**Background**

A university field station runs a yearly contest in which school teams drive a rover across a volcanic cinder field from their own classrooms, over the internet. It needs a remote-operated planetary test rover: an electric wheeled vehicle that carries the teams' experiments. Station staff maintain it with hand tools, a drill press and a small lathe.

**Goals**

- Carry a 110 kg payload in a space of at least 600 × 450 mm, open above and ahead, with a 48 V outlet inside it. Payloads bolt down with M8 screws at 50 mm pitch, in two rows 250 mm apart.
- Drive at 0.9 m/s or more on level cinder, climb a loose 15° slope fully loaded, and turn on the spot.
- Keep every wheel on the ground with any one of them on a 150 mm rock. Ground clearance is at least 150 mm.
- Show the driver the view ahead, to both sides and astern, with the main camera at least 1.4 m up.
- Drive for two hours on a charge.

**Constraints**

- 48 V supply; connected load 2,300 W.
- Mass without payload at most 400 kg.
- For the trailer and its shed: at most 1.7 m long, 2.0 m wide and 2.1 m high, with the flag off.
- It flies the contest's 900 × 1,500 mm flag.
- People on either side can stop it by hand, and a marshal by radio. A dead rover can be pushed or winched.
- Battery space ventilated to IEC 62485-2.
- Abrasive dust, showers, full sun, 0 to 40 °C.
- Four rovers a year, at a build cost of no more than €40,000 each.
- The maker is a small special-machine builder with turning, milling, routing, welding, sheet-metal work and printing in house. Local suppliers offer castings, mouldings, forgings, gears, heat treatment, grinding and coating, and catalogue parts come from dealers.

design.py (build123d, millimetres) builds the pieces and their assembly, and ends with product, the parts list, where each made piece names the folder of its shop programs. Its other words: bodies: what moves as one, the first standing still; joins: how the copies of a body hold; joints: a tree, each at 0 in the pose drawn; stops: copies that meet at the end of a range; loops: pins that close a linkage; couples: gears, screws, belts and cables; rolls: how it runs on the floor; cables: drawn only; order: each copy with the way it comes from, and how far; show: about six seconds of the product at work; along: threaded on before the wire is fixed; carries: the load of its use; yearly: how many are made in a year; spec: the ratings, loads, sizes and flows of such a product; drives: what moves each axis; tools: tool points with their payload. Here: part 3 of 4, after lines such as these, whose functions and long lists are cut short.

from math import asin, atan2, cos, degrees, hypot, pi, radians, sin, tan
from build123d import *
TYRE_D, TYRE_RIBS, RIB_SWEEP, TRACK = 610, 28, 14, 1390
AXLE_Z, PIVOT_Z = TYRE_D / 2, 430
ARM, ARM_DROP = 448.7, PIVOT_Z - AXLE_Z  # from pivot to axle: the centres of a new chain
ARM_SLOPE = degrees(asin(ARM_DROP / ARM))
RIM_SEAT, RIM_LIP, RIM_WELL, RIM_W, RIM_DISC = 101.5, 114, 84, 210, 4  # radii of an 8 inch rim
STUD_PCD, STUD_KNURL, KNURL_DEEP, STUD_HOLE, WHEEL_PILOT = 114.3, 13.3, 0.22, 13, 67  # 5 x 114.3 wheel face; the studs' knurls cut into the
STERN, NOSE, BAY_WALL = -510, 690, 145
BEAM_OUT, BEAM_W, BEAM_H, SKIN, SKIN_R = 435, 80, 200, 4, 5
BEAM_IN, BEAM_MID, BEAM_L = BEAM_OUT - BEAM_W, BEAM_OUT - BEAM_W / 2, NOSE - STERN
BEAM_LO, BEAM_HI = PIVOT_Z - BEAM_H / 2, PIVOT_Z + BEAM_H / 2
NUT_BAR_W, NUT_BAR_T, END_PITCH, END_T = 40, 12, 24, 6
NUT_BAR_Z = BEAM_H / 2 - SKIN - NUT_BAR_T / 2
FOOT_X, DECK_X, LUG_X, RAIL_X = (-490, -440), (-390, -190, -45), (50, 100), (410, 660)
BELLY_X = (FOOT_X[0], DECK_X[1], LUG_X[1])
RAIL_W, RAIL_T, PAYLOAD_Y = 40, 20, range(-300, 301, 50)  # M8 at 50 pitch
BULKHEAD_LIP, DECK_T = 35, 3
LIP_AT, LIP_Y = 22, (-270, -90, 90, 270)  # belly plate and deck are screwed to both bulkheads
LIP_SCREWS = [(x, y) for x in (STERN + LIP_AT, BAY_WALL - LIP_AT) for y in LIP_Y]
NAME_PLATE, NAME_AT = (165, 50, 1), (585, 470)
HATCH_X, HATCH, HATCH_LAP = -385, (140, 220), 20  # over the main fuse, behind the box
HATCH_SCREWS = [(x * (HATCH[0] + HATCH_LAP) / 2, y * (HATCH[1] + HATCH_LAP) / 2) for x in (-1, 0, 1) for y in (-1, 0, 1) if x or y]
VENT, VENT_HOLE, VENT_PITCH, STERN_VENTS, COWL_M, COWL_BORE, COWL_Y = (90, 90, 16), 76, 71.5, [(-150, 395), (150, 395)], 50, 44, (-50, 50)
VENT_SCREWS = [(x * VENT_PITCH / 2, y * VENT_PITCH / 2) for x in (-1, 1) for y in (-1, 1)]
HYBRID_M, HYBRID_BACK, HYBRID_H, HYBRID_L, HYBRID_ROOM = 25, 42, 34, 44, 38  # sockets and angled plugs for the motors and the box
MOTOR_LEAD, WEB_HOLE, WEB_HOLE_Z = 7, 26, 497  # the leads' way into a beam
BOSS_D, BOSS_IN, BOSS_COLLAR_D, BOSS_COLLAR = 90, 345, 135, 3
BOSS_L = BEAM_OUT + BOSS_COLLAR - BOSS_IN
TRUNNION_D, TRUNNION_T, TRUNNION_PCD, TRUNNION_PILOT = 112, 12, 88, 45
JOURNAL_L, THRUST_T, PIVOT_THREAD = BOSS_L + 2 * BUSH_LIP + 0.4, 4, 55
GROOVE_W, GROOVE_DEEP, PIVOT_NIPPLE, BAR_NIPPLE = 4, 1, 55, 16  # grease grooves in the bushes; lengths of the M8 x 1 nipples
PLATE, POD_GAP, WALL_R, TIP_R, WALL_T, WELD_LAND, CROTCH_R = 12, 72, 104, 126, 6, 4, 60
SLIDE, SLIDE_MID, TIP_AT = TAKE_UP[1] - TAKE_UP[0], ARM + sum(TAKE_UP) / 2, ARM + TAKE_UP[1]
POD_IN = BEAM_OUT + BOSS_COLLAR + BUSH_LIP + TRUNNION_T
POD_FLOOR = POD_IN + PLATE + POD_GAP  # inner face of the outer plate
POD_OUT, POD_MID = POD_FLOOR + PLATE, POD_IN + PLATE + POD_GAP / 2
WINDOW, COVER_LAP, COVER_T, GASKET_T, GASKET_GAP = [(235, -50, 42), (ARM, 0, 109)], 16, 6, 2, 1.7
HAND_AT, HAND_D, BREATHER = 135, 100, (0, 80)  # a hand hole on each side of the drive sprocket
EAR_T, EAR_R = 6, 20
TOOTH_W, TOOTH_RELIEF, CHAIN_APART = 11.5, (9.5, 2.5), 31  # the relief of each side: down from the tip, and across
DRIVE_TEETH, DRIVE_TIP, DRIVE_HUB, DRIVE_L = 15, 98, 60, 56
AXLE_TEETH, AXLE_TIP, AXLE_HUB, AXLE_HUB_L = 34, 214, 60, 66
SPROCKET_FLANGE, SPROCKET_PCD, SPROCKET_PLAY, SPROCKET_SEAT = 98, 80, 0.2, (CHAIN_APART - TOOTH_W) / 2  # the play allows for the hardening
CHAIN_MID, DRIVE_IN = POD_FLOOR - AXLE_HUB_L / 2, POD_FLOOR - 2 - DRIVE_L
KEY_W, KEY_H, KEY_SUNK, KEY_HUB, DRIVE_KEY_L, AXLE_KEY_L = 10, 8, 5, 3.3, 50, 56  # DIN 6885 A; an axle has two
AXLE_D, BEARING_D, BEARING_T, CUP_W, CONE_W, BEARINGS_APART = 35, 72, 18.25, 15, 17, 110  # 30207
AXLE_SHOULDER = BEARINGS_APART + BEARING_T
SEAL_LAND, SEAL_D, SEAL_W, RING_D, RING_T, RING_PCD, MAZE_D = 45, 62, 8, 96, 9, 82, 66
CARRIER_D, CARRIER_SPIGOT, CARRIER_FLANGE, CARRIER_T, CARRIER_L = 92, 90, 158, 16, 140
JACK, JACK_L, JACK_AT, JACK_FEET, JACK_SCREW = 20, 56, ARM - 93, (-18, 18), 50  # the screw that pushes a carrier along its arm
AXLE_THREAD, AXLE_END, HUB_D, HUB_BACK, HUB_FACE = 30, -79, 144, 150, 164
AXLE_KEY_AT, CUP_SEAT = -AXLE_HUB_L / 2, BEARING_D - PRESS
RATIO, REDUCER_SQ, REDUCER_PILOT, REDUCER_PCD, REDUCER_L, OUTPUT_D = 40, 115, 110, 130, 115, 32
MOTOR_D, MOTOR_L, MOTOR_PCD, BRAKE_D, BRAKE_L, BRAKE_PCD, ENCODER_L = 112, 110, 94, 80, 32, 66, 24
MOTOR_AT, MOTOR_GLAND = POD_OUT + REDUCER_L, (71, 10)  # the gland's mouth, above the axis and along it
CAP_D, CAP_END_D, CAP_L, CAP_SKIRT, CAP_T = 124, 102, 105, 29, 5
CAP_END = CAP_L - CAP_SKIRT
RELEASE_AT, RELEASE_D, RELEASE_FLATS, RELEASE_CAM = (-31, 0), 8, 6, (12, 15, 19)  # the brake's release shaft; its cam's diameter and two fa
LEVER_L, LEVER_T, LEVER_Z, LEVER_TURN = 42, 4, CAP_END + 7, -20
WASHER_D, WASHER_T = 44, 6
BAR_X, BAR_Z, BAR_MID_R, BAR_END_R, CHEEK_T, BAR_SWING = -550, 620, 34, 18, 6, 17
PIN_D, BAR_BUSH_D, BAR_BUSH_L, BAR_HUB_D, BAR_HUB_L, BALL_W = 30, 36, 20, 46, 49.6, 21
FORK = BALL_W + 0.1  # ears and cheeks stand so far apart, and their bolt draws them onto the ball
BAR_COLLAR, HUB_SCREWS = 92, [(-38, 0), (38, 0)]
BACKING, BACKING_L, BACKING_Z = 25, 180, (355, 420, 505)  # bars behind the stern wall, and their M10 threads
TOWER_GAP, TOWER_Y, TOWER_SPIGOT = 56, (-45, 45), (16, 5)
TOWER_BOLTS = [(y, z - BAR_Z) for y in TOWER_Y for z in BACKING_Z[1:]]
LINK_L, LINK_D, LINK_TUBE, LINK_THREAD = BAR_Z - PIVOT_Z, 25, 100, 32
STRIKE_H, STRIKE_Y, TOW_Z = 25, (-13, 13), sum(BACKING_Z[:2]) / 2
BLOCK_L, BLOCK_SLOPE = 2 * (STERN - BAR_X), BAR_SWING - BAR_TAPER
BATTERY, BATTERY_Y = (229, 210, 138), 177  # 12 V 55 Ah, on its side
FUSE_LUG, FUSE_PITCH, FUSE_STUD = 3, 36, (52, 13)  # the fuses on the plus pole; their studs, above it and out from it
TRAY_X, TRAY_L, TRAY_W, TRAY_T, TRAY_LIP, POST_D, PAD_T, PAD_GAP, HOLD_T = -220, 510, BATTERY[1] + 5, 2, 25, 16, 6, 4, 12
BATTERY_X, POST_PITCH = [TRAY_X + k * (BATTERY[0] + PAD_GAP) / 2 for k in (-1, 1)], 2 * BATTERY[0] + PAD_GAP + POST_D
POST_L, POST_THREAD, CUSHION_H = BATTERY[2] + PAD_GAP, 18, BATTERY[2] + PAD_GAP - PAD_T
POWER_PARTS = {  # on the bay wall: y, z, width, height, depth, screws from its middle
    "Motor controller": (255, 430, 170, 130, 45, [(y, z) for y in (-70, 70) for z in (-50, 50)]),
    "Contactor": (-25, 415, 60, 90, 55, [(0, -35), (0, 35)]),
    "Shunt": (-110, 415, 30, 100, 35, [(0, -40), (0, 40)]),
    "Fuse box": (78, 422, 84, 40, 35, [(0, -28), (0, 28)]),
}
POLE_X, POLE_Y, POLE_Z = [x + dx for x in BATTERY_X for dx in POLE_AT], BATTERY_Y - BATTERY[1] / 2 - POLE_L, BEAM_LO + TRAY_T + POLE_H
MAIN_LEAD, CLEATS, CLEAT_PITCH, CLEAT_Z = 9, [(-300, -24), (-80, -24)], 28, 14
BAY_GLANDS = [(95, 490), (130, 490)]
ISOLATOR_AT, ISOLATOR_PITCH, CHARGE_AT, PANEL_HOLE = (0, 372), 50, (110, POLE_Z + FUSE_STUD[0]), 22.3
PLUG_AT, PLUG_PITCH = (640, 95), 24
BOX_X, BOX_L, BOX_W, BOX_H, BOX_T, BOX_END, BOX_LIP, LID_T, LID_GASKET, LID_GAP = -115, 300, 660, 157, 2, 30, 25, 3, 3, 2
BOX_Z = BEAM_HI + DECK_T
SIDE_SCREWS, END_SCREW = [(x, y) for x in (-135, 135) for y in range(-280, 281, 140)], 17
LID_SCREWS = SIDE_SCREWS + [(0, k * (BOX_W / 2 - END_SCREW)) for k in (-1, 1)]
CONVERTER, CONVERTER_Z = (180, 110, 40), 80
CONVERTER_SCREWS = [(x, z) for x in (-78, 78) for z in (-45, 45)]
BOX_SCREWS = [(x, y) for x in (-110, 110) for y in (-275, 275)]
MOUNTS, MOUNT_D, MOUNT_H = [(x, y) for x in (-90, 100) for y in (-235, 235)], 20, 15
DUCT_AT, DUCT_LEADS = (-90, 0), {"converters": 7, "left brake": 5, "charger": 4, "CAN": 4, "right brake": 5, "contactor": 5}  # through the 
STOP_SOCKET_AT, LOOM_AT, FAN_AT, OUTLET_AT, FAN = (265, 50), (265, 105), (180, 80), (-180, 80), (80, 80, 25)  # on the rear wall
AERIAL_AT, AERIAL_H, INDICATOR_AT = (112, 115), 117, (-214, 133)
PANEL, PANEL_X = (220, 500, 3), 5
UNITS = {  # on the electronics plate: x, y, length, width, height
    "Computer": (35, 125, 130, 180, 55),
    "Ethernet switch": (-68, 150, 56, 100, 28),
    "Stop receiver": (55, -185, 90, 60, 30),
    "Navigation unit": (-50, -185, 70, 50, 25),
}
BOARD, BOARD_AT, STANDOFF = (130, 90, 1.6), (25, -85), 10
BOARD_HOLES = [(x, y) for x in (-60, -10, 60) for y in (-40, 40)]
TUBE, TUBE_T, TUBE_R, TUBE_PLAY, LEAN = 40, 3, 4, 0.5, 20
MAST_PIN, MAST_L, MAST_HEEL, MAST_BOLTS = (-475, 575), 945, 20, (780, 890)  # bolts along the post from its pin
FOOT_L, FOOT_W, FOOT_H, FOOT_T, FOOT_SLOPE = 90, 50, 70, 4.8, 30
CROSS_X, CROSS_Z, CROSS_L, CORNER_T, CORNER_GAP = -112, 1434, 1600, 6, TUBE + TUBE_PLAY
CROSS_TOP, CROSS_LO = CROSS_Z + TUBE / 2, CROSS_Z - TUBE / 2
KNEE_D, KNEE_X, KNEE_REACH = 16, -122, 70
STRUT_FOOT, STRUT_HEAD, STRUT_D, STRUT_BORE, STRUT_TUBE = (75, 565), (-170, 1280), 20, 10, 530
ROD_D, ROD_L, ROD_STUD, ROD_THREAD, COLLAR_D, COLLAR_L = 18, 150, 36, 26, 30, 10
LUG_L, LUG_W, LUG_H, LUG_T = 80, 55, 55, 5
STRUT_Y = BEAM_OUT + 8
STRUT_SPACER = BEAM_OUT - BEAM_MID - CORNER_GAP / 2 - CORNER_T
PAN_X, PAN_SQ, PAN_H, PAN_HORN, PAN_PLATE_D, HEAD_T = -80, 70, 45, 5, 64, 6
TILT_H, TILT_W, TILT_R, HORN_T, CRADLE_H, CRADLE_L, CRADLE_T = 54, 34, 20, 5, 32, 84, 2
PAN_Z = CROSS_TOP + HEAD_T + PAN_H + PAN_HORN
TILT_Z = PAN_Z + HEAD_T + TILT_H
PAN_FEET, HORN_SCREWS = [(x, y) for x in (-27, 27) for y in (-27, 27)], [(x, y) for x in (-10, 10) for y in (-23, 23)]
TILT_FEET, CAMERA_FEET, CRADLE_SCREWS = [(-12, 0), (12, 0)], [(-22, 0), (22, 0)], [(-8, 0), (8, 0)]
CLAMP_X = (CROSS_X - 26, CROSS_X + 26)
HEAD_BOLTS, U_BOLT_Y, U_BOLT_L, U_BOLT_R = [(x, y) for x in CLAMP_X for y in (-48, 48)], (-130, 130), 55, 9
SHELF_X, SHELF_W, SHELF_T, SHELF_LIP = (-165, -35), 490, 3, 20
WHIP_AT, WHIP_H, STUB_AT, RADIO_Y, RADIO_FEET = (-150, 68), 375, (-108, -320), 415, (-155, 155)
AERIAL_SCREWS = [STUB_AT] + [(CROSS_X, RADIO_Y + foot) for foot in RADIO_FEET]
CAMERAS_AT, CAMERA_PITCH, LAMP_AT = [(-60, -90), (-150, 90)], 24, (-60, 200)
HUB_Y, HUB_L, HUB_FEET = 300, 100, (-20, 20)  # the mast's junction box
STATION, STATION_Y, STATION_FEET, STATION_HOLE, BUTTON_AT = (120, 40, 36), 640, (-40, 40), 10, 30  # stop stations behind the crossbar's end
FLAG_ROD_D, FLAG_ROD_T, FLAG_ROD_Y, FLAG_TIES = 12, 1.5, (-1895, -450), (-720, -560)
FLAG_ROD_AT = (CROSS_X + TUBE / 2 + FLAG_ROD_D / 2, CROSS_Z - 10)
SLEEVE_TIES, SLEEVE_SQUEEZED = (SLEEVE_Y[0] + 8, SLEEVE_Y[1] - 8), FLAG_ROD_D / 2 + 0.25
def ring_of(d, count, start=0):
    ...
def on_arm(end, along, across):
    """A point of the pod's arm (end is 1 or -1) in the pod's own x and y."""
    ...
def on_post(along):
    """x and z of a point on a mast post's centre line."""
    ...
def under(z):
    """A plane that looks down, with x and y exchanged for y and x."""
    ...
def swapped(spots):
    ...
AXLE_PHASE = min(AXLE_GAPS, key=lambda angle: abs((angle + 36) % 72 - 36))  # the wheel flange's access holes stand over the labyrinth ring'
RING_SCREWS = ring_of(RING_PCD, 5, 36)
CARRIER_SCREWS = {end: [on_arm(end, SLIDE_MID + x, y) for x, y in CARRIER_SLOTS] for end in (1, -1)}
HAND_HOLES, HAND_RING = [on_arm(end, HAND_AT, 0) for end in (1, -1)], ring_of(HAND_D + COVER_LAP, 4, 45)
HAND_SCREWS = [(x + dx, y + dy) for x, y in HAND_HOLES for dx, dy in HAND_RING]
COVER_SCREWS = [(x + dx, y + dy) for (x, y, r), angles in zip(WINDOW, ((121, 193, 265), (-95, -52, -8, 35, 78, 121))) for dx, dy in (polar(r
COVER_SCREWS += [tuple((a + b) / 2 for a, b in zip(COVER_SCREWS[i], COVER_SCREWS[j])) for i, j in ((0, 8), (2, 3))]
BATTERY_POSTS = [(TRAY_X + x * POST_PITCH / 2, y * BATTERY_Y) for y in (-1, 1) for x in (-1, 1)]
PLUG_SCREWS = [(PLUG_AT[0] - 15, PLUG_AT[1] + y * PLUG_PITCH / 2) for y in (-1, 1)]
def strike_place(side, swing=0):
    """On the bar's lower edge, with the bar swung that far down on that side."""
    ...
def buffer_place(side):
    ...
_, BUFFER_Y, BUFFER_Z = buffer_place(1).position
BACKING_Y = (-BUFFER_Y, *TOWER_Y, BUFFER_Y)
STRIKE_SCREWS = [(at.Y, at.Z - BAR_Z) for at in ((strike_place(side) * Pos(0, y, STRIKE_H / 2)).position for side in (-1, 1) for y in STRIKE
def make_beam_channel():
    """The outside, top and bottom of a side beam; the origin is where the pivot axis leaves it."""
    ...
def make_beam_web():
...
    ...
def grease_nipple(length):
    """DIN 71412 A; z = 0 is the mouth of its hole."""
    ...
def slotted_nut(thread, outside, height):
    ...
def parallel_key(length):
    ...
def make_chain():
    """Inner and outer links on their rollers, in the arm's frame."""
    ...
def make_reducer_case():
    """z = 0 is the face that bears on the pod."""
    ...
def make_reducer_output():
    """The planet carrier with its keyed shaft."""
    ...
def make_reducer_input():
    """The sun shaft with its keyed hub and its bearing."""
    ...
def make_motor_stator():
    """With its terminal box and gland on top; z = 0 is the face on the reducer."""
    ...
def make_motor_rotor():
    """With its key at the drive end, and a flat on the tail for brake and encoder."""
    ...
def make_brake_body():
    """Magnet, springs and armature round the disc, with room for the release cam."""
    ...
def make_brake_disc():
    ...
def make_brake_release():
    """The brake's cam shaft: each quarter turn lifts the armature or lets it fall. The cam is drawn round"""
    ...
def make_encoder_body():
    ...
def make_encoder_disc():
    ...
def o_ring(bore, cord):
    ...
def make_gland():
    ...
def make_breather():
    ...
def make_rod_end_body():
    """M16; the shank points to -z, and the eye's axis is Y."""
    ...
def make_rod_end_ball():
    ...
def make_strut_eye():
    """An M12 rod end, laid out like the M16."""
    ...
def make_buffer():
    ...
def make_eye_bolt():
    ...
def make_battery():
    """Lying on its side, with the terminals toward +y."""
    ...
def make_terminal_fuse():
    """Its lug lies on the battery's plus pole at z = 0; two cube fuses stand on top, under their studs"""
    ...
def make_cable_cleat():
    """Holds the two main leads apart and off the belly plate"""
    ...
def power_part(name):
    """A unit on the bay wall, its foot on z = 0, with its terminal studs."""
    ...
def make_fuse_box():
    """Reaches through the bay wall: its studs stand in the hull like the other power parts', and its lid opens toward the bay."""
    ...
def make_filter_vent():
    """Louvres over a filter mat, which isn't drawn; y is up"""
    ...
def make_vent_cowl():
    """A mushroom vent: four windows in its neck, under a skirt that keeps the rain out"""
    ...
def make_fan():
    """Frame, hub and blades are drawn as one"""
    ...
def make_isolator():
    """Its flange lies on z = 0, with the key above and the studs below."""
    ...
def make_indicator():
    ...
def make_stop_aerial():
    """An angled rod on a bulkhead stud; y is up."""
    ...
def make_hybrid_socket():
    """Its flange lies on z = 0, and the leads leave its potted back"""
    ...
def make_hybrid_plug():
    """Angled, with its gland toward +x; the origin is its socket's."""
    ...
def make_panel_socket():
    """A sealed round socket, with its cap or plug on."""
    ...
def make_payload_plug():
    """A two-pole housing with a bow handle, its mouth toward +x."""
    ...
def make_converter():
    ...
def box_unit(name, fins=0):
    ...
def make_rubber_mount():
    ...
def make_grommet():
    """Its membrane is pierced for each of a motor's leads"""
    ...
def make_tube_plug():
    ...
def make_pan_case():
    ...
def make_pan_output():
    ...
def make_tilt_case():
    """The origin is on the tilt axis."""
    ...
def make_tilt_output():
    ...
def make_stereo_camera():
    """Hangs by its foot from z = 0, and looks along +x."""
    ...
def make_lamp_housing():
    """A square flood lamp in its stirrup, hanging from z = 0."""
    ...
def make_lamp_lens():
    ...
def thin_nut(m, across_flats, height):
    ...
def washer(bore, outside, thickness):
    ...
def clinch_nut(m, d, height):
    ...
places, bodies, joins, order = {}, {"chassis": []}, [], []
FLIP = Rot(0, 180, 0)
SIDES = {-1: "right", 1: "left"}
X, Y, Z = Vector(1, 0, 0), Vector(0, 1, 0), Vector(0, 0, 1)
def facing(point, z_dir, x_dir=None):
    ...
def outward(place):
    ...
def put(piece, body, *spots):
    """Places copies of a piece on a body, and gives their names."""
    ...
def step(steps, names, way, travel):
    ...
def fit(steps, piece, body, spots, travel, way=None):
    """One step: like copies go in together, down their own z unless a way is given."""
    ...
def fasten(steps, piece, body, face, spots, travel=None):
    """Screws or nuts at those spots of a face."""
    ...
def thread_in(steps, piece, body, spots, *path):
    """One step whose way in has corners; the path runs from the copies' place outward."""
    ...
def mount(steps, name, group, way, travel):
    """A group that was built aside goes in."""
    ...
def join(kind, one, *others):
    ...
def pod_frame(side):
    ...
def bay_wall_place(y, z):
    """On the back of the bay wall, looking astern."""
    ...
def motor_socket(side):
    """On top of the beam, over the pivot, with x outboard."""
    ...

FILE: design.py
FLOOR_SOCKET = facing((BOX_X + DUCT_AT[0], DUCT_AT[1], BOX_Z), -Z, X)


def build_frame():
    """Each beam is TIG welded from channel, nut bars, web and boss, and its boss is bored. The walls are welded in with one mandrel through both bosses."""
    webs = []
    for side, name in SIDES.items():
        beam, out = [], Y * side
        channel = fit(beam, "Beam channel", "chassis", Pos(0, side * BEAM_OUT, PIVOT_Z) * Rot(90 - 90 * side, 0, 0), 0)
        bars = fit(beam, "Nut bar", "chassis", [Pos(0, side * BEAM_MID, PIVOT_Z + k * NUT_BAR_Z) for k in (-1, 1)], 80, -out)
        webs.append(fit(beam, "Beam web", "chassis", facing((0, side * (BEAM_IN + SKIN / 2) + SKIN / 2, PIVOT_Z), -Y, X), 30, -out))
        boss = fit(beam, "Pivot boss", "chassis", pod_frame(side) * Pos(0, 0, BOSS_IN), 110)
        join("weld", channel, *bars, webs[-1], boss)
        join("weld", webs[-1], boss)
        mount(order, f"{name} beam", beam, out, 100)
        if side < 0:
            walls = [fit(order, piece, "chassis", Pos(x, 0, PIVOT_Z), 100, Y) for piece, x in (("Bay wall", BAY_WALL), ("Stern wall", STERN))]
    for wall in walls:
        join("weld", wall, *webs)
    for wall, x, way in zip(walls, (BAY_WALL - LIP_AT, STERN + LIP_AT), (-X, X)):
        join("press", wall, *thread_in(order, "Clinch nut M6", "chassis", [Pos(x, y, BEAM_HI - SKIN) * FLIP for y in LIP_Y], -Z * 10, way * 60, Z * 60))
    for k, side in enumerate(SIDES):
        for place in (Pos(0, 0, BOSS_IN + BOSS_L), Pos(0, 0, BOSS_IN) * FLIP):
            join("press", fit(order, "Pivot bush", "chassis", pod_frame(side) * place, 45), f"Pivot boss-{k + 1}")
        fit(order, "Pivot nipple", "chassis", Pos(0, side * BEAM_MID, PIVOT_Z - BOSS_D / 2) * FLIP, 70)
        fit(order, "Grommet", "chassis", pod_frame(side) * Pos(0, WEB_HOLE_Z - PIVOT_Z, BEAM_IN), 15, -Y * side)
        fit(order, "Hybrid socket", "chassis", motor_socket(side), 50)
    for x, way in ((NOSE, X), (STERN, -X)):
        plates = [facing((x, side * BEAM_MID, PIVOT_Z), way, Y) for side in SIDES]
        fit(order, "End plate", "chassis", plates, 20)
        fit(order, "Sunk screw M6x16", "chassis", [plate * Pos(*spot, END_T) for plate in plates for spot in END_SCREWS], 20)
    join("glue", fit(order, "Name plate", "chassis", facing((NAME_AT[0], -BEAM_OUT, NAME_AT[1]), -Y, X), 10), "Beam channel-1")
    fit(order, "Belly plate", "chassis", Pos(0, 0, BEAM_LO), 20, -Z)
    fasten(order, "Button screw M8x20", "chassis", under(BEAM_LO - SKIN).location, [(side * BEAM_MID, x) for side in SIDES for x in BELLY_X])
    fasten(order, "Button screw M6x16", "chassis", under(BEAM_LO - SKIN).location, swapped(LIP_SCREWS))
    for x, way in ((STERN + LIP_AT, X), (BAY_WALL - LIP_AT, -X)):
        thread_in(order, "Lock nut M6", "chassis", [Pos(x, y, BEAM_LO + SKIN) for y in LIP_Y], Z * 20, way * 60, Z * 200)
    fit(order, "Bay rail", "chassis", [Pos(x, 0, BEAM_LO - SKIN) for x in RAIL_X], 20, -Z)
    fasten(order, "Button screw M8x40", "chassis", under(BEAM_LO - SKIN - RAIL_T).location, [(side * BEAM_MID, x) for side in SIDES for x in RAIL_X])


def wheel_body(side, end):
    return f"{SIDES[side]} {'front' if end == -side else 'rear'} wheel"


def carrier_place(side, end):
    """On the axle at the outer plate's inner face, with x toward the arm's tip."""
    return pod_frame(side) * Pos(*on_arm(end, ARM, 0), POD_FLOOR) * Rot(0, 0, 90 - end * (ARM_SLOPE + 90))


def axle_place(side, end):
    """The same, with x toward a key."""
    return carrier_place(side, end) * Rot(0, 0, end * AXLE_PHASE)


def chain_frame(side, end):
    return pod_frame(side) * Pos(0, 0, CHAIN_MID) * Rot(0, 90 - 90 * end, 0) * Rot(0, 0, -ARM_SLOPE)


def build_axle(steps, side, end):
    """Seal and outer cone go onto the bare axle, so that the press bears on the cone's own ring; all that follows slides on."""
    pod, wheel, out = f"{SIDES[side]} pod", wheel_body(side, end), Y * side
    seat, axle = carrier_place(side, end), axle_place(side, end)
    outer, middle = seat * Pos(0, 0, AXLE_SHOULDER) * FLIP, chain_frame(side, end) * Pos(ARM, 0, 0) * Rot(0, 0, AXLE_PHASE)
    housing, ring, shaft, sprocket, jack = [], [], [], [], []
    carrier = fit(housing, "Bearing carrier", pod, seat, 0)
    for place in (seat, outer):
        join("press", fit(housing, "Bearing cup", pod, place, 40, -outward(place)), carrier)
    mount(steps, f"{wheel} carrier", housing, out, 30)
    for piece, w in (("Washer M10", 0), ("Cap screw M10x30", 2)):
        fasten(steps, piece, pod, pod_frame(side) * Pos(0, 0, POD_OUT + CARRIER_T + w), CARRIER_SCREWS[end])
    live = fit(shaft, "Axle", wheel, axle, 0)
    join("press", live, *fit(shaft, "Wheel stud", wheel, [axle * Pos(*spot, HUB_BACK) for spot in ring_of(STUD_PCD, 5)], 45, -out))
    maze = fit(ring, "Labyrinth ring", pod, seat * Pos(0, 0, CARRIER_L), 0)
    join("press", maze, fit(ring, "Lip seal", pod, seat * Pos(0, 0, CARRIER_L - 1 - SEAL_W), 15, -out))
    mount(shaft, f"{wheel} seal", ring, -out, 235)
    join("press", live, fit(shaft, "Bearing cone", wheel, outer, 215, -out))
    fit(shaft, "Bearing spacer", wheel, seat * Pos(0, 0, CONE_W), 200, -out)
    mount(steps, f"{wheel} axle", shaft, out, 230)
    fasten(steps, "Sunk screw M4x20", pod, seat * Pos(0, 0, CARRIER_L + RING_T), RING_SCREWS, 45)
    fit(steps, "Bearing cone", wheel, seat, 110, -out)
    for key in (axle, axle * Rot(0, 0, 180)):
        thread_in(steps, "Axle key", wheel, [key * Pos(AXLE_D / 2 - KEY_SUNK, 0, AXLE_KEY_AT)], Plane(key).x_dir * 10, -out * 100)
    fit(sprocket, "Sprocket hub", wheel, middle, 0)
    fit(sprocket, "Axle sprocket", wheel, middle * Pos(0, 0, SPROCKET_SEAT), 30)
    fasten(sprocket, "Cap screw M8x25", wheel, middle * Pos(0, 0, SPROCKET_SEAT + TOOTH_W), ring_of(SPROCKET_PCD, 6))
    mount(steps, f"{wheel} sprocket", sprocket, -out, 100)
    fit(steps, "Axle nut", wheel, axle * Pos(0, 0, -AXLE_HUB_L) * FLIP, 50)
    along = lambda x: seat * facing((x, 0, PLATE + JACK / 2), -X, Y)
    fit(jack, "Jack block", pod, seat * Pos(JACK_AT - ARM, 0, PLATE + JACK / 2), 0)
    fit(jack, "Thin nut M8", pod, along(JACK_AT - ARM - JACK / 2), 10)
    fit(jack, f"Hex bolt M8x{JACK_SCREW}", pod, along(-CARRIER_FLANGE / 2 - JACK_SCREW), JACK_SCREW)
    mount(steps, f"{wheel} jack", jack, out, 30)
    fasten(steps, "Button screw M8x30", pod, seat * Pos(JACK_AT - ARM, 0, PLATE + JACK), [(0, y) for y in JACK_FEET])

def build_gear_motor(steps, side):
    name, out = SIDES[side], Y * side
    pod, drive, rotor, release = f"{name} pod", f"{name} sprocket", f"{name} rotor", f"{name} release"
    at = lambda w, turn=0: pod_frame(side) * Pos(0, 0, w) * Rot(0, 0, turn)
    tail, gear = MOTOR_AT + MOTOR_L, []
    cam = lambda w: at(tail + w) * Pos(*RELEASE_AT) * Rot(0, 0, LEVER_TURN)
    step(gear, put("Reducer case", pod, at(POD_OUT)) + put("Reducer output", drive, at(POD_OUT, 90)) + put("Reducer input", rotor, at(POD_OUT)), out, 0)
    fit(gear, "Drive key", drive, at(DRIVE_IN + (DRIVE_L + 1) / 2, 90) * Pos(OUTPUT_D / 2 - KEY_SUNK, 0, 0), 12, Z)
    fit(gear, "Drive sprocket", drive, at(DRIVE_IN, 90), 60, -out)
    fit(gear, "End washer", drive, at(DRIVE_IN) * FLIP, 10)
    fit(gear, "Sunk screw M8x25", drive, at(DRIVE_IN - WASHER_T) * FLIP, 30)
    mount(steps, f"{name} reducer", gear, out, 90)
    fasten(steps, "Cap screw M8x25", pod, at(POD_OUT + 12), ring_of(REDUCER_PCD, 4, 45))
    step(steps, put("Motor stator", pod, at(MOTOR_AT)) + put("Motor rotor", rotor, at(MOTOR_AT)), out, 40)
    fasten(steps, "Cap screw M6x120", pod, at(tail), ring_of(MOTOR_PCD, 4, 45))
    step(steps, put("Brake body", pod, at(tail)) + put("Brake disc", rotor, at(tail)) + put("Brake release", release, cam(0)), out, 60)
    fasten(steps, "Cap screw M4x40", pod, at(tail + BRAKE_L), ring_of(BRAKE_PCD, 3, 30))
    step(steps, put("Encoder body", pod, at(tail + BRAKE_L)) + put("Encoder disc", rotor, at(tail + BRAKE_L)), out, 60)
    fasten(steps, "Cap screw M3x30", pod, at(tail + BRAKE_L + ENCODER_L), ring_of(36, 2))
    fit(steps, "Cap O-ring", pod, at(MOTOR_AT + 93.7), 90)
    fit(steps, "Release O-ring", release, cam(CAP_END - CAP_T / 2), 20)
    fit(steps, "Motor cap", pod, at(tail), 125)
    fasten(steps, "Sealing washer", pod, at(tail + CAP_END), ring_of(BRAKE_PCD, 3, 90))
    fasten(steps, "Cap screw M4x50", pod, at(tail + CAP_END + 1), ring_of(BRAKE_PCD, 3, 90))
    fit(steps, "Release lever", release, cam(LEVER_Z), 10)
    fit(steps, "Washer M4", release, cam(LEVER_Z + LEVER_T), 10)
    fit(steps, "Button screw M4x8", release, cam(LEVER_Z + LEVER_T + 0.8), 12)


def build_pod(side):
    """The chain case is TIG welded and packed with grease; carriers, reducer and trunnion are bedded in a sealant that stays soft"""
    name, out, frame, steps = SIDES[side], Y * side, pod_frame(side), []
    pod, at = f"{name} pod", lambda w: frame * Pos(0, 0, w)
    outer = fit(steps, "Pod outer plate", pod, at(POD_FLOOR), 0)
    walls = [fit(steps, "Pod wall", pod, at(POD_MID) * turn, 20, -out) for turn in (Pos(), FLIP)]
    inner = fit(steps, "Pod inner plate", pod, at(POD_IN), 20, -out)
    x, y = on_arm(side, TIP_AT, 0)
    saddle = frame * Pos(x, y, POD_MID) * Rot(0, 0, degrees(atan2(-y, -side * BAR_X - x)))
    ears = fit(steps, "Link ear", pod, [saddle * Pos(0, 0, k * (FORK + EAR_T) / 2) for k in (-1, 1)], 60, Plane(saddle).x_dir)
    join("weld", walls[0], outer, inner, walls[1])
    join("weld", walls[1], outer, inner)
    join("weld", walls[side < 0], *ears)
    trunnion = fit(steps, "Trunnion", pod, at(POD_IN), 20, -out)
    fasten(steps, "Button screw M10x25", pod, at(POD_IN + PLATE), ring_of(TRUNNION_PCD, 8, 22.5), 120)
    # The V-ring is stretched on, and holds by its own tension
    join("press", trunnion, fit(steps, "V-ring", pod, at(BOSS_IN + BOSS_L), 140, -out))
    for end in (1, -1):
        build_axle(steps, side, end)
    build_gear_motor(steps, side)
    for end in (1, -1):
        steps.append({"put": put("Chain", pod, chain_frame(side, end) * Pos(0, 0, CHAIN_APART / 2)), "in_place": "threaded"})
    for piece, top, t in (("Pod gasket", POD_IN, GASKET_T), ("Pod cover", POD_IN - GASKET_GAP, COVER_T)):
        fit(steps, piece, pod, [place * Rot(0, 0, -ARM_SLOPE) for place in (at(top - t), at(top) * FLIP)], 20, -out)
    fit(steps, "Button screw M6x16", pod, [at(POD_IN - GASKET_GAP - COVER_T) * Pos(*on_arm(end, *spot)) * FLIP for end in (1, -1) for spot in COVER_SCREWS], 20)
    for piece, w in (("Hand gasket", POD_OUT), ("Hand cover", POD_OUT + GASKET_GAP)):
        fit(steps, piece, pod, [at(w) * Pos(*spot) for spot in HAND_HOLES], 20)
    fasten(steps, "Button screw M6x16", pod, at(POD_OUT + GASKET_GAP + COVER_T), HAND_SCREWS)
    fit(steps, "Breather", pod, at(POD_OUT) * Pos(*BREATHER), 15)
    mount(order, pod, steps, out, 140)
    washer = at(POD_IN - TRUNNION_T - JOURNAL_L) * FLIP
    fit(order, "Thrust washer", pod, washer, 30)
    fit(order, "Pivot nut", pod, washer * Pos(0, 0, THRUST_T), 30)


def link_eyes(side):
    """A link's two eyes: place, the body that holds the ball, and the way in which the bolt points."""
    return [(Pos(BAR_X, side * POD_MID, PIVOT_Z) * FLIP, f"{SIDES[side]} pod", -Y * side), (Pos(BAR_X, side * POD_MID, BAR_Z) * Rot(0, 0, 90), "bar", X)]


def build_differential():
    astern = lambda x: facing((x, 0, BAR_Z), -X, -Y)
    back, gap, bar, tower = STERN - 2 * PLATE - TOWER_GAP, (LINK_L - LINK_TUBE) / 2, [], []
    thread_in(order, "Backing bar", "chassis", [Pos(STERN + SKIN + BACKING / 2, y, PIVOT_Z) for y in BACKING_Y], X * 60, Z * 220)
    fasten(order, "Button screw M10x25", "chassis", astern(STERN), [(y, BACKING_Z[0 if y in TOWER_Y else 2] - BAR_Z) for y in BACKING_Y])
    for side in SIDES:
        fit(order, "Buffer block", "chassis", Pos(BAR_X, side * BUFFER_Y, BUFFER_Z) * Rot(0, 0, 90 - 90 * side), 100, -X)
        fit(order, "Buffer", "chassis", buffer_place(side), 25)
    fasten(order, "Cap screw M10x100", "chassis", astern(STERN - BLOCK_L), [(side * BUFFER_Y, z - BAR_Z) for side in SIDES for z in BACKING_Z[:2]])
    fit(order, "Towing eye", "chassis", [astern(STERN - BLOCK_L) * Pos(side * BUFFER_Y, TOW_Z - BAR_Z) for side in SIDES], 25)
    for side, name in SIDES.items():
        body, link = f"{name} link", []
        fit(link, "Link", body, Pos(BAR_X, side * POD_MID, PIVOT_Z + gap), 0)
        for eye, holder, _ in link_eyes(side):
            end = []
            step(end, put("Rod end body", body, eye) + put("Rod end ball", holder, eye), Z, 0)
            fit(end, "Thin nut M16", body, eye * Pos(0, 0, -gap), 30, -outward(eye))
            mount(link, f"{body} end on {holder}", end, outward(eye), 30)
        mount(order, body, link, Z, 100)
    hub = fit(bar, "Bar hub", "bar", astern(BAR_X), 0)
    for turn in (Pos(), FLIP):
        join("press", hub, fit(bar, "Bar bush", "bar", astern(BAR_X) * turn * Pos(0, 0, BAR_HUB_L / 2), 30))
    for k, turn in enumerate((Pos(), FLIP)):
        face = astern(BAR_X) * turn
        fit(bar, "Bar cheek", "bar", face * Pos(0, 0, FORK / 2), 30)
        if k == 0:
            fit(bar, "Strike pad", "bar", [strike_place(side) for side in SIDES], 30, X)
        fasten(bar, "Button screw M8x16", "bar", face * Pos(0, 0, FORK / 2 + CHEEK_T), HUB_SCREWS + STRIKE_SCREWS)
        # Stretched on, like the pod's
        join("press", hub, fit(bar, "Bar V-ring", "bar", face * Pos(0, 0, TOWER_GAP / 2) * FLIP, 20, outward(face)))
    fit(bar, "Bar nipple", "bar", Pos(BAR_X, 0, BAR_Z + BAR_COLLAR / 2), 15)
    fit(tower, "Tower plate", "chassis", astern(STERN), 0)
    fit(tower, "Tower spacer", "chassis", [astern(STERN - PLATE) * Pos(*bolt) for bolt in TOWER_BOLTS], 20)
    mount(tower, "bar", bar, -X, 30)
    fit(tower, "Tower plate", "chassis", astern(back) * FLIP, 20, -X)
    fit(tower, "Bar pin", "chassis", astern(back), 90)
    fit(tower, "End washer", "chassis", astern(STERN) * FLIP, 10)
    fit(tower, "Sunk screw M8x20", "chassis", astern(STERN + WASHER_T) * FLIP, 25)
    mount(order, "tower", tower, Z, 140)
    fasten(order, "Cap screw M10x100", "chassis", astern(back), TOWER_BOLTS)
    for side in SIDES:
        for eye, holder, way in link_eyes(side):
            grip = way * (FORK / 2 + EAR_T)
            fit(order, "Hex bolt M16x55", holder, facing(eye.position - grip, -way), 60)
            fit(order, "Lock nut M16", holder, facing(eye.position + grip, way), 25)


def build_power():
    wall = lambda y, z: facing((BAY_WALL, y, z), X)
    for piece in ("Motor controller", "Contactor", "Shunt"):
        y, z, *_, screws = POWER_PARTS[piece]
        for middle in (-y, y) if piece == "Motor controller" else (y,):
            thread_in(order, piece, "chassis", [bay_wall_place(middle, z) * Rot(0, 0, 180 * (middle != y))], -X * 50, -Y * middle / 4, Z * 220)
            fit(order, "Button screw M5x12", "chassis", [wall(middle + dy, z + dz) for dy, dz in screws], 16)
    y, z, *_, screws = POWER_PARTS["Fuse box"]
    fit(order, "Fuse box", "chassis", bay_wall_place(y, z), 50, X)
    thread_in(order, "Button screw M5x12", "chassis", [bay_wall_place(y, z) * Pos(*spot) for spot in screws], -X * 80, Z * 200)
    fit(order, "Gland", "chassis", [wall(*spot) for spot in BAY_GLANDS], 15)
    thread_in(order, "Gland nut", "chassis", [bay_wall_place(*spot) for spot in BAY_GLANDS], -X * 60, Z * 100)
    fit(order, "Payload plug", "chassis", Pos(*PLUG_AT, BEAM_LO), 30)
    fasten(order, "Button screw M4x12", "chassis", under(BEAM_LO - SKIN).location, swapped(PLUG_SCREWS))
    isolator = facing((STERN, *ISOLATOR_AT), -X, Y)
    fit(order, "Isolator", "chassis", isolator, 90)
    thread_in(order, "Button screw M5x12", "chassis", [isolator * Pos(k * ISOLATOR_PITCH / 2, 0, -SKIN) * FLIP for k in (-1, 1)], X * 80, Z * 200)
    fit(order, "Charging socket", "chassis", facing((STERN, *CHARGE_AT), -X), 30)
    thread_in(order, "Panel nut", "chassis", [facing((STERN + SKIN, *CHARGE_AT), X)], X * 80, Z * 100)
    vents = [facing((STERN, *spot), -X, -Y) for spot in STERN_VENTS]
    fit(order, "Filter vent", "chassis", vents, 90)
    thread_in(order, "Button screw M4x12", "chassis", [vent * Pos(*spot, -SKIN) * FLIP for vent in vents for spot in VENT_SCREWS], X * 80, Z * 200)
    fit(order, "Cable cleat", "chassis", [Pos(*spot, BEAM_LO) for spot in CLEATS], 220)
    fasten(order, "Button screw M6x16", "chassis", under(BEAM_LO - SKIN).location, swapped(CLEATS))
    floor, trays = BEAM_LO + TRAY_T, [(TRAY_X, side * BATTERY_Y) for side in SIDES]
    for side in SIDES:
        thread_in(order, "Battery tray", "chassis", [Pos(TRAY_X, side * BATTERY_Y, BEAM_LO)], Z * 10, X * 20, Z * 220)
    fit(order, "Battery post", "chassis", [Pos(*spot, floor) for spot in BATTERY_POSTS], 220)
    fasten(order, "Button screw M8x20", "chassis", under(BEAM_LO - SKIN).location, swapped(BATTERY_POSTS))
    for side, name in SIDES.items():
        rear, front = (Pos(x, side * BATTERY_Y, floor) * Rot(0, 0, 90 + 90 * side) for x in BATTERY_X)
        pair, cushion = [], facing((TRAY_X - PAD_GAP / 2, side * BATTERY_Y, floor + CUSHION_H / 2), X, Y)
        fit(pair, "Battery", "chassis", rear, 0)
        if side > 0:
            pole = facing((POLE_X[0], POLE_Y, POLE_Z), -Y, X)
            fit(pair, "Terminal fuse", "chassis", pole, 20)
            fit(pair, "Button screw M6x10", "chassis", pole * Pos(0, 0, FUSE_LUG), 30)
        fit(pair, "Battery cushion", "chassis", cushion, 20)
        fit(pair, "Battery", "chassis", front, 20, X)
        mount(order, f"{name} batteries", pair, Z, 220)
    pads = fit(order, "Battery pad", "chassis", [Pos(*spot, floor + POST_L - PAD_T) for spot in trays], 80)
    for pad, bar in zip(pads, fit(order, "Hold-down bar", "chassis", [Pos(*spot, floor + POST_L) for spot in trays], 80)):
        join("glue", pad, bar)
    fasten(order, "Button screw M8x25", "chassis", Pos(0, 0, floor + POST_L + HOLD_T), BATTERY_POSTS)
    deck = []
    plate = fit(deck, "Deck", "chassis", Pos(0, 0, BEAM_HI), 0)
    join("press", plate, *fit(deck, "Clinch nut M6", "chassis", [Pos(*spot, BEAM_HI) * FLIP for spot in in_box(BOX_SCREWS)], 10))
    join("press", plate, *fit(deck, "Clinch nut M5", "chassis", [Pos(HATCH_X + x, y, BEAM_HI) * FLIP for x, y in HATCH_SCREWS], 10))
    mount(order, "deck", deck, Z, 30)
    fasten(order, "Button screw M8x20", "chassis", Pos(0, 0, BOX_Z), [(x, side * BEAM_MID) for x in DECK_X for side in SIDES])
    fasten(order, "Button screw M6x12", "chassis", Pos(0, 0, BOX_Z), LIP_SCREWS)
    fit(order, "Hybrid plug", "chassis", [motor_socket(side) for side in SIDES], 20)


def build_hatch():
    """The box is plugged in through the hatch, which is then shut."""
    at, hatch = Pos(HATCH_X, 0, BOX_Z + LID_GAP), []
    thread_in(order, "Hybrid plug", "chassis", [FLOOR_SOCKET], -Z * 20, -X * 180, Z * 80)
    fit(order, "Hatch gasket", "chassis", Pos(HATCH_X, 0, BOX_Z), 10)
    fit(hatch, "Hatch", "chassis", at, 0)
    fit(hatch, "Vent cowl", "chassis", [at * Pos(0, y, DECK_T) for y in COWL_Y], 20)
    fit(hatch, "Cowl nut", "chassis", [at * Pos(0, y, 0) * FLIP for y in COWL_Y], 15)
    mount(order, "hatch", hatch, Z, 30)
    fasten(order, "Button screw M5x12", "chassis", at * Pos(0, 0, DECK_T), HATCH_SCREWS)


def build_box():
    at, box, ends, panel = Pos(BOX_X, 0, BOX_Z), [], [], []
    body = fit(box, "Box body", "chassis", at, 0)
    for side in SIDES:
        end = at * facing((0, side * BOX_W / 2, BOX_H / 2), -Y * side, X * side)
        ends.append(fit(box, "Box end", "chassis", end, 20, Y * side))
    join("weld", body, *ends)
    for side, end in zip(SIDES, ends):
        nut = at * Pos(0, side * (BOX_W / 2 - END_SCREW), BOX_H - BOX_T) * FLIP
        join("press", end, *thread_in(box, "Clinch nut M5", "chassis", [nut], -Z * 10, -Y * side * 60, Z * 60))
    for way in (1, -1):
        nuts = [at * Pos(x, y, BOX_H - BOX_T) * FLIP for x, y in SIDE_SCREWS if x * way < 0]
        join("press", body, *thread_in(box, "Clinch nut M5", "chassis", nuts, -Z * 10, X * way * 60, Z * 60))
    fit(box, "Hybrid socket", "chassis", FLOOR_SOCKET, 50)
    fit(box, "Hybrid nut", "chassis", at * Pos(*DUCT_AT, BOX_T), 180)
    inlet, outlet = (at * facing((-BOX_L / 2, *spot), -X, -Y) for spot in (FAN_AT, OUTLET_AT))
    fit(box, "Filter vent", "chassis", [inlet, outlet], 20)
    thread_in(box, "Fan", "chassis", [inlet * Pos(0, 0, -BOX_T) * FLIP], X * 60, Z * 160)
    for piece, vent, grip in (("Cap screw M4x35", inlet, BOX_T + FAN[2]), ("Button screw M4x10", outlet, BOX_T)):
        thread_in(box, piece, "chassis", [vent * Pos(*spot, -grip) * FLIP for spot in VENT_SCREWS], X * 60, Z * 160)
    fit(box, "Rubber mount", "chassis", [at * Pos(*spot, BOX_T) for spot in MOUNTS], 180)
    fit(box, "Lock nut M6", "chassis", [at * Pos(*spot) * FLIP for spot in MOUNTS], 20)
    mount(order, "box", box, Z, 30)
    fasten(order, "Button screw M6x12", "chassis", at * Pos(0, 0, BOX_T), BOX_SCREWS)
    for side, piece in zip(SIDES, ("Converter 24 V", "Converter 12 V")):
        wall = at * facing((0, side * (BOX_W / 2 - BOX_T), CONVERTER_Z), -Y * side, X)
        thread_in(order, piece, "chassis", [wall], -Y * side * 40, Z * 180)
        fasten(order, "Button screw M4x10", "chassis", wall * Pos(0, 0, -BOX_T) * FLIP, CONVERTER_SCREWS)
    low = at * Pos(0, 0, BOX_T + MOUNT_H)
    top, board = low * Pos(0, 0, PANEL[2]), low * Pos(*BOARD_AT)
    plate = fit(panel, "Electronics plate", "chassis", low, 0)
    join("press", plate, *fit(panel, "Standoff", "chassis", [board * Pos(*spot) for spot in BOARD_HOLES], 15, -Z))
    fit(panel, "Safety board", "chassis", board * Pos(0, 0, STANDOFF), 20)
    fasten(panel, "Button screw M3x6", "chassis", board * Pos(0, 0, STANDOFF + BOARD[2]), BOARD_HOLES)
    for piece, (x, y, *_) in UNITS.items():
        fit(panel, piece, "chassis", top * Pos(x, y), 20)
        fit(panel, "Button screw M4x10", "chassis", [low * Pos(x + dx, y + dy) * FLIP for dx, dy in unit_screws(piece)], 14)
    mount(order, "electronics", panel, Z, 160)
    fasten(order, "Button screw M6x10", "chassis", top, MOUNTS)
    for piece, nut, place in (
        ("Loom socket", "Panel nut", facing((-BOX_L / 2, *LOOM_AT), -X)), ("Stop socket", "Panel nut", facing((-BOX_L / 2, *STOP_SOCKET_AT), -X)),
        ("Stop aerial", "Thin nut M12", facing((-BOX_L / 2, *AERIAL_AT), -X, -Y)), ("Indicator", "Thin nut M12", facing((BOX_L / 2, *INDICATOR_AT), X, Y)),
    ):
        fit(order, piece, "chassis", at * place, 30)
        fit(order, nut, "chassis", at * place * Pos(0, 0, -BOX_T) * FLIP, 30)
    fit(order, "Lid gasket", "chassis", at * Pos(0, 0, BOX_H), 10)
    fit(order, "Box lid", "chassis", at * Pos(0, 0, BOX_H + LID_GAP), 10)
    fasten(order, "Button screw M5x10", "chassis", at * Pos(0, 0, BOX_H + LID_GAP + LID_T), LID_SCREWS)


def post_place(side):
    return Pos(MAST_PIN[0], side * BEAM_MID, MAST_PIN[1]) * Rot(0, LEAN, 0)


def bolt_through(steps, bolt, nut, side, spots, outer, inner, away):
    """Bolts across the rover from outboard, at (x, z), between those distances from its middle."""
    fit(steps, bolt, "chassis", [facing((x, side * outer, z), Y * side) for x, z in spots], int(bolt.rpartition("x")[2]) + 4)
    thread_in(steps, nut, "chassis", [facing((x, side * inner, z), -Y * side) for x, z in spots], -Y * side * 22, away)


def build_mast():
    for side in SIDES:
        fit(order, "Mast foot", "chassis", Pos(STERN, side * BEAM_MID, BEAM_HI), 20)
        fasten(order, "Button screw M8x20", "chassis", Pos(0, side * BEAM_MID, BEAM_HI + FOOT_T), [(x, 0) for x in FOOT_X])
        fit(order, "Strut lug", "chassis", Pos(STRUT_FOOT[0], side * BEAM_OUT, BEAM_HI) * Rot(0, 0, 90 + 90 * side), 20)
        fasten(order, "Button screw M8x20", "chassis", Pos(0, side * BEAM_MID, BEAM_HI + LUG_T), [(x, 0) for x in LUG_X])
        post = fit(order, "Mast post", "chassis", post_place(side), 80)
        bolt_through(order, "Hex bolt M10x65", "Lock nut M10", side, [MAST_PIN], BEAM_MID + FOOT_W / 2, BEAM_MID - FOOT_W / 2, Z * 80)
        join("press", post, fit(order, "Tube plug", "chassis", post_place(side) * Pos(0, 0, MAST_L - MAST_HEEL), 20))
    top, cheek = [], BEAM_MID - CORNER_GAP / 2 - CORNER_T
    bar = fit(top, "Crossbar", "chassis", Pos(CROSS_X, 0, CROSS_Z), 0)
    for side in SIDES:
        plates = [fit(top, "Corner plate", "chassis", facing((CROSS_X, side * (BEAM_MID + k * (CORNER_GAP + CORNER_T) / 2), CROSS_Z), -Y, X), 450, Y * side) for k in (-1, 1)]
        middle, along = (KNEE_X, side * (cheek - KNEE_REACH / 2), CROSS_LO - KNEE_REACH / 2), Vector(0, side, -1)
        knee = fit(top, "Knee brace", "chassis", facing(middle, X * side, along), 40, Vector(0, -side, -1).normalized())
        join("weld", bar, *plates, knee)
        join("weld", knee, plates[0])
    for side in SIDES:
        join("press", bar, fit(top, "Tube plug", "chassis", facing((CROSS_X, side * CROSS_L / 2, CROSS_Z), Y * side, X), 20))
    mount(order, "crossbar", top, X, 150)
    foot, head = (Vector(x, 0, z) for x, z in (STRUT_FOOT, STRUT_HEAD))
    length, way = (head - foot).length, (head - foot).normalized()
    neck = (length - ROD_L - COLLAR_L - STRUT_TUBE) / 2  # the rod ends set the mast's lean
    for side, name in SIDES.items():
        bolt_through(order, "Hex bolt M8x65", "Lock nut M8", side, [*map(on_post, MAST_BOLTS)], 2 * BEAM_MID - cheek, cheek, -X * 80)
        at, strut = lambda s: facing(foot + way * s + Y * side * STRUT_Y, way, Y.cross(way)), []
        fit(strut, "Strut rod", "chassis", at(neck), 0)
        fit(strut, "Strut collar", "chassis", at(neck + ROD_L), 45)
        fit(strut, "Strut tube", "chassis", at(neck + ROD_L + COLLAR_L), 40)
        for which, eye in (("foot", at(0) * FLIP), ("head", at(length))):
            end = []
            fit(end, "Strut eye", "chassis", eye, 0)
            fit(end, "Thin nut M12", "chassis", eye * Pos(0, 0, -neck), 30, -outward(eye))
            mount(strut, f"{name} strut {which}", end, outward(eye), 30)
        fit(order, "Strut spacer", "chassis", facing((head.X, side * (BEAM_OUT - STRUT_SPACER), head.Z), Y * side), 20)
        mount(order, f"{name} strut", strut, Y * side, 40)
        bolt_through(order, "Hex bolt M12x40", "Lock nut M12", side, [STRUT_FOOT], STRUT_Y + 8, BEAM_OUT - LUG_T, Z * 80)
        bolt_through(order, "Hex bolt M12x55", "Lock nut M12", side, [STRUT_HEAD], STRUT_Y + 8, BEAM_MID + CORNER_GAP / 2, X * 100)


def build_sensors():
    below, shelf = under(CROSS_LO - SHELF_T).location, []
    fit(shelf, "Sensor shelf", "chassis", Pos(0, 0, CROSS_LO), 0)
    for (x, y), turn in zip(CAMERAS_AT, (0, 180)):
        fit(shelf, "Stereo camera", "chassis", Pos(x, y, CROSS_LO - SHELF_T) * Rot(0, 0, turn), 20, -Z)
        fasten(shelf, "Button screw M4x10", "chassis", Pos(x, y, CROSS_LO), [(0, k * CAMERA_PITCH / 2) for k in (-1, 1)])
    lamp = Pos(*LAMP_AT, CROSS_LO - SHELF_T)
    step(shelf, put("Lamp housing", "chassis", lamp) + put("Lamp lens", "chassis", lamp), -Z, 20)
    fasten(shelf, "Button screw M8x16", "chassis", Pos(0, 0, CROSS_LO), [LAMP_AT])
    mount(order, "shelf", shelf, -Z, 30)
    fit(order, "U-bolt", "chassis", [Pos(CROSS_X, y, CROSS_TOP) for y in U_BOLT_Y], 70)
    fasten(order, "Lock nut M6", "chassis", below, [(y, x) for x in CLAMP_X for y in U_BOLT_Y], 14)
    base, pan, tilt, head, turret, cradle = Pos(PAN_X, 0, CROSS_TOP + HEAD_T), Pos(PAN_X, 0, PAN_Z), Pos(PAN_X, 0, TILT_Z), [], [], []
    fit(head, "Head plate", "chassis", Pos(0, 0, CROSS_TOP), 0)
    step(head, put("Pan case", "chassis", base) + put("Pan output", "turret", base), Z, 20)
    fasten(head, "Sunk screw M4x12", "chassis", base * Pos(0, 0, -HEAD_T) * FLIP, PAN_FEET)
    mount(order, "head", head, Z, 20)
    fasten(order, "Cap screw M6x60", "chassis", Pos(0, 0, CROSS_TOP + HEAD_T), HEAD_BOLTS)
    fasten(order, "Lock nut M6", "chassis", below, swapped(HEAD_BOLTS), 14)
    fit(turret, "Pan plate", "turret", pan, 0)
    step(turret, put("Tilt case", "turret", tilt) + put("Tilt output", "camera", tilt), Z, 20)
    fasten(turret, "Sunk screw M4x12", "turret", pan * FLIP, TILT_FEET)
    mount(order, "turret", turret, Z, 20)
    fasten(order, "Button screw M4x10", "turret", pan * Pos(0, 0, HEAD_T), HORN_SCREWS)
    fit(cradle, "Camera cradle", "camera", tilt, 0)
    fit(cradle, "Head camera", "camera", tilt * Pos(0, 0, CRADLE_H), 20)
    fasten(cradle, "Button screw M4x8", "camera", tilt * Pos(0, 0, CRADLE_H - CRADLE_T) * FLIP, CAMERA_FEET)
    mount(order, "cradle", cradle, Z, 50)
    for side in SIDES:
        fasten(order, "Button screw M3x6", "camera", tilt * facing((0, side * (TILT_W / 2 + HORN_T + CRADLE_T), 0), Y * side, X), CRADLE_SCREWS)
    fit(order, "Whip", "chassis", Pos(*WHIP_AT, CROSS_TOP + HEAD_T), 20)
    thread_in(order, "Thin nut M12", "chassis", [Pos(*WHIP_AT, CROSS_TOP) * FLIP], -Z * 12, -X * 60)
    fit(order, "Stub antenna", "chassis", Pos(*STUB_AT, CROSS_TOP), 20)
    fit(order, "Radio", "chassis", Pos(CROSS_X, RADIO_Y, CROSS_TOP), 20)
    fasten(order, "Cap screw M6x12", "chassis", under(CROSS_TOP - TUBE_T).location, swapped(AERIAL_SCREWS), 200)
    fit(order, "Junction box", "chassis", facing((CROSS_X - TUBE / 2, HUB_Y, CROSS_Z), -X, Y), 20)
    fasten(order, "Cap screw M6x12", "chassis", facing((CROSS_X - TUBE / 2 + TUBE_T, HUB_Y, CROSS_Z), X, Y), [(foot, 0) for foot in HUB_FEET], 60)
    for side in SIDES:
        station = facing((CROSS_X - TUBE / 2, side * STATION_Y, CROSS_Z), -X, Y * side)
        buttons = [put(piece, "chassis", station * Pos(x, 0, STATION[2]))[0] for piece, x in (("Stop button", BUTTON_AT), ("Reset button", -BUTTON_AT))]
        step(order, put("Stop station", "chassis", station) + buttons, -X, 20)
        fasten(order, "Cap screw M6x12", "chassis", station * Pos(0, 0, -TUBE_T) * FLIP, [(foot, 0) for foot in STATION_FEET], 60)
    for along in (250, 450, 600):
        tie = put("Loom tie", "chassis", post_place(1) * Pos(0, 0, along) * Rot(90, 0, 0))
        order.append({"put": tie, "in_place": "tied"})
        join("tie", *tie, "Mast post-2")
    rod = fit(order, "Flag rod", "chassis", facing((FLAG_ROD_AT[0], FLAG_ROD_Y[0], FLAG_ROD_AT[1]), Y), 30, X)
    for y in FLAG_TIES:
        tie = put("Rod tie", "chassis", Pos(CROSS_X, y, CROSS_Z))
        order.append({"put": tie, "in_place": "tied"})
        join("tie", *tie, rod, "Crossbar-1")
    flag = fit(order, "Flag", "chassis", Pos(), 1000, -Y)
    for y in SLEEVE_TIES:
        tie = put("Sleeve tie", "chassis", facing((FLAG_ROD_AT[0], y, FLAG_ROD_AT[1]), Y))
        order.append({"put": tie, "in_place": "tied"})
        join("tie", *tie, flag, rod)


def build_wheels():
    for side in SIDES:
        for end in (1, -1):
            body, rim = wheel_body(side, end), axle_place(side, end) * Pos(0, 0, TRACK / 2 - POD_FLOOR)
            tyre = facing(rim.position, -Y, X)
            valve = rim * facing((RIM_SEAT - 8, 0, 60.5), -X)
            step(order, put("Rim", body, rim) + put("Tyre", body, tyre) + put("Tyre valve", body, valve), Y * side, 220)
            fasten(order, "Wheel nut", body, axle_place(side, end) * Pos(0, 0, HUB_FACE + RIM_DISC), ring_of(STUD_PCD, 5), 30)


build_frame()
build_pod(-1)
build_pod(1)
build_differential()
build_power()
build_box()
build_hatch()
build_mast()
build_sensors()
build_wheels()


def copies(piece, shape):
    return [place * shape for place in places[piece]]


if __name__ == "__main__":
    assembly = Compound(children=[
        *copies("Beam channel", make_beam_channel()),  # Beam channel
        *copies("Nut bar", make_nut_bar()),  # Nut bar
        *copies("Beam web", make_beam_web()),  # Beam web
        *copies("Pivot boss", make_pivot_boss()),  # Pivot boss
        *copies("Bay wall", make_bay_wall()),  # Bay wall
        *copies("Stern wall", make_stern_wall()),  # Stern wall
        *copies("Clinch nut M6", clinch_nut(6, 11, 4)),  # Clinch nut M6
        *copies("Pivot bush", make_pivot_bush()),  # Pivot bush
        *copies("Pivot nipple", grease_nipple(PIVOT_NIPPLE)),  # Pivot nipple
        *copies("Hybrid socket", make_hybrid_socket()),  # Hybrid socket
        *copies("Hybrid plug", make_hybrid_plug()),  # Hybrid plug
        *copies("End plate", make_end_plate()),  # End plate
        *copies("Name plate", make_name_plate()),  # Name plate
        *copies("Belly plate", make_belly_plate()),  # Belly plate
        *copies("Bay rail", make_bay_rail()),  # Bay rail
        *copies("Pod outer plate", make_pod_outer_plate()),  # Pod outer plate
        *copies("Pod wall", make_pod_wall()),  # Pod wall
        *copies("Pod inner plate", make_pod_inner_plate()),  # Pod inner plate
        *copies("Link ear", make_link_ear()),  # Link ear
        *copies("Trunnion", make_trunnion()),  # Trunnion
        *copies("V-ring", v_ring(TRUNNION_D, 7)),  # V-ring
        *copies("Bearing carrier", make_bearing_carrier()),  # Bearing carrier
        *copies("Bearing cup", make_bearing_cup()),  # Bearing cup
        *copies("Bearing cone", make_bearing_cone()),  # Bearing cone
        *copies("Bearing spacer", make_bearing_spacer()),  # Bearing spacer
        *copies("Labyrinth ring", make_labyrinth_ring()),  # Labyrinth ring
        *copies("Lip seal", make_lip_seal()),  # Lip seal

        *copies("Axle", make_axle()),  # Axle
        *copies("Wheel stud", make_wheel_stud()),  # Wheel stud
        *copies("Axle key", parallel_key(AXLE_KEY_L)),  # Axle key
        *copies("Sprocket hub", make_sprocket_hub()),  # Sprocket hub
        *copies("Axle sprocket", make_axle_sprocket()),  # Axle sprocket
        *copies("Axle nut", slotted_nut(AXLE_THREAD, 45, 9)),  # Axle nut
        *copies("Jack block", make_jack_block()),  # Jack block
        *copies("Reducer case", make_reducer_case()),  # Reducer case
        *copies("Reducer output", make_reducer_output()),  # Reducer output
        *copies("Reducer input", make_reducer_input()),  # Reducer input
        *copies("Drive key", parallel_key(DRIVE_KEY_L)),  # Drive key
        *copies("Drive sprocket", make_drive_sprocket()),  # Drive sprocket
        *copies("End washer", make_end_washer()),  # End washer
        *copies("Motor stator", make_motor_stator()),  # Motor stator
        *copies("Motor rotor", make_motor_rotor()),  # Motor rotor
        *copies("Brake body", make_brake_body()),  # Brake body
        *copies("Brake disc", make_brake_disc()),  # Brake disc
        *copies("Brake release", make_brake_release()),  # Brake release
        *copies("Encoder body", make_encoder_body()),  # Encoder body
        *copies("Encoder disc", make_encoder_disc()),  # Encoder disc
        *copies("Cap O-ring", o_ring(108, 2.5)),  # Cap O-ring
        *copies("Release O-ring", o_ring(5.5, 1.5)),  # Release O-ring
        *copies("Motor cap", make_motor_cap()),  # Motor cap
        *copies("Sealing washer", washer(4.1, 7.2, 1)),  # Sealing washer
        *copies("Release lever", make_release_lever()),  # Release lever
        *copies("Chain", make_chain()),  # Chain
        *copies("Pod gasket", make_pod_gasket()),  # Pod gasket
        *copies("Pod cover", make_pod_cover()),  # Pod cover
        *copies("Hand gasket", make_hand_gasket()),  # Hand gasket
        *copies("Hand cover", make_hand_cover()),  # Hand cover
        *copies("Gland", make_gland()),  # Gland
        *copies("Breather", make_breather()),  # Breather
        *copies("Thrust washer", make_thrust_washer()),  # Thrust washer
        *copies("Pivot nut", slotted_nut(PIVOT_THREAD, 75, 13)),  # Pivot nut
        *copies("Backing bar", make_backing_bar()),  # Backing bar
        *copies("Tower plate", make_tower_plate()),  # Tower plate
        *copies("Tower spacer", make_tower_spacer()),  # Tower spacer
        *copies("Buffer block", make_buffer_block()),  # Buffer block
        *copies("Buffer", make_buffer()),  # Buffer
        *copies("Towing eye", make_eye_bolt()),  # Towing eye
        *copies("Link", make_link()),  # Link
        *copies("Rod end body", make_rod_end_body()),  # Rod end body
        *copies("Rod end ball", make_rod_end_ball()),  # Rod end ball
        *copies("Thin nut M16", thin_nut(16, 24, 8)),  # Thin nut M16
        *copies("Bar hub", make_bar_hub()),  # Bar hub
        *copies("Bar cheek", make_bar_cheek()),  # Bar cheek
        *copies("Strike pad", make_strike_pad()),  # Strike pad
        *copies("Bar bush", make_bar_bush()),  # Bar bush
        *copies("Bar V-ring", v_ring(BAR_HUB_D, 5)),  # Bar V-ring
        *copies("Bar nipple", grease_nipple(BAR_NIPPLE)),  # Bar nipple
        *copies("Bar pin", make_bar_pin()),  # Bar pin
        *copies("Motor controller", power_part("Motor controller")),  # Motor controller
        *copies("Contactor", power_part("Contactor")),  # Contactor
        *copies("Shunt", power_part("Shunt")),  # Shunt
        *copies("Fuse box", make_fuse_box()),  # Fuse box
        *copies("Terminal fuse", make_terminal_fuse()),  # Terminal fuse
        *copies("Cable cleat", make_cable_cleat()),  # Cable cleat
        *copies("Filter vent", make_filter_vent()),  # Filter vent
        *copies("Gland nut", thin_nut(16, 22, 4)),  # Gland nut
        *copies("Payload plug", make_payload_plug()),  # Payload plug
        *copies("Isolator", make_isolator()),  # Isolator
        *copies("Charging socket", make_panel_socket()),  # Charging socket
        *copies("Panel nut", thin_nut(22, 27, 5)),  # Panel nut
        *copies("Battery tray", make_battery_tray()),  # Battery tray
        *copies("Battery post", make_battery_post()),  # Battery post
        *copies("Battery", make_battery()),  # Battery
        *copies("Battery cushion", make_battery_cushion()),  # Battery cushion
        *copies("Battery pad", make_battery_pad()),  # Battery pad
        *copies("Hold-down bar", make_hold_down_bar()),  # Hold-down bar
        *copies("Deck", make_deck()),  # Deck
        *copies("Hatch gasket", make_hatch_gasket()),  # Hatch gasket
        *copies("Hatch", make_hatch()),  # Hatch
        *copies("Vent cowl", make_vent_cowl()),  # Vent cowl
        *copies("Cowl nut", thin_nut(COWL_M, 60, 6)),  # Cowl nut
        *copies("Box body", make_box_body()),  # Box body
        *copies("Box end", make_box_end()),  # Box end
        *copies("Clinch nut M5", clinch_nut(5, 8.7, 2)),  # Clinch nut M5
        *copies("Grommet", make_grommet()),  # Grommet
        *copies("Hybrid nut", thin_nut(HYBRID_M, 30, 5)),  # Hybrid nut
        *copies("Fan", make_fan()),  # Fan
        *copies("Rubber mount", make_rubber_mount()),  # Rubber mount
        *copies("Converter 24 V", make_converter()),  # Converter 24 V
        *copies("Converter 12 V", make_converter()),  # Converter 12 V
        *copies("Electronics plate", make_electronics_plate()),  # Electronics plate
        *copies("Standoff", turned([(1.5, 0), (2.1, 0), (2.1, STANDOFF), (1.5, STANDOFF)])),  # Standoff
        *copies("Safety board", make_safety_board()),  # Safety board
        *copies("Computer", box_unit("Computer", 13)),  # Computer
        *copies("Ethernet switch", box_unit("Ethernet switch")),  # Ethernet switch
        *copies("Stop receiver", box_unit("Stop receiver")),  # Stop receiver
        *copies("Navigation unit", box_unit("Navigation unit")),  # Navigation unit
        *copies("Loom socket", make_panel_socket()),  # Loom socket
        *copies("Stop socket", make_panel_socket()),  # Stop socket
        *copies("Stop aerial", make_stop_aerial()),  # Stop aerial
        *copies("Indicator", make_indicator()),  # Indicator
        *copies("Lid gasket", make_lid_gasket()),  # Lid gasket
        *copies("Box lid", make_box_lid()),  # Box lid
        *copies("Mast foot", make_mast_foot()),  # Mast foot
        *copies("Strut lug", make_strut_lug()),  # Strut lug
        *copies("Mast post", make_mast_post()),  # Mast post
        *copies("Tube plug", make_tube_plug()),  # Tube plug
        *copies("Crossbar", make_crossbar()),  # Crossbar
        *copies("Corner plate", make_corner_plate()),  # Corner plate
        *copies("Knee brace", make_knee_brace()),  # Knee brace
        *copies("Strut rod", make_strut_rod()),  # Strut rod
        *copies("Strut collar", make_strut_collar()),  # Strut collar
        *copies("Strut tube", make_strut_tube()),  # Strut tube
        *copies("Strut eye", make_strut_eye()),  # Strut eye
        *copies("Thin nut M12", thin_nut(12, 18, 6)),  # Thin nut M12
        *copies("Strut spacer", make_strut_spacer()),  # Strut spacer
        *copies("Sensor shelf", make_sensor_shelf()),  # Sensor shelf
        *copies("Stereo camera", make_stereo_camera()),  # Stereo camera
        *copies("Lamp housing", make_lamp_housing()),  # Lamp housing
        *copies("Lamp lens", make_lamp_lens()),  # Lamp lens
        *copies("U-bolt", make_u_bolt()),  # U-bolt
        *copies("Head plate", make_head_plate()),  # Head plate
        *copies("Pan case", make_pan_case()),  # Pan case
        *copies("Pan output", make_pan_output()),  # Pan output
        *copies("Pan plate", make_pan_plate()),  # Pan plate
        *copies("Tilt case", make_tilt_case()),  # Tilt case
        *copies("Tilt output", make_tilt_output()),  # Tilt output
        *copies("Camera cradle", make_camera_cradle()),  # Camera cradle
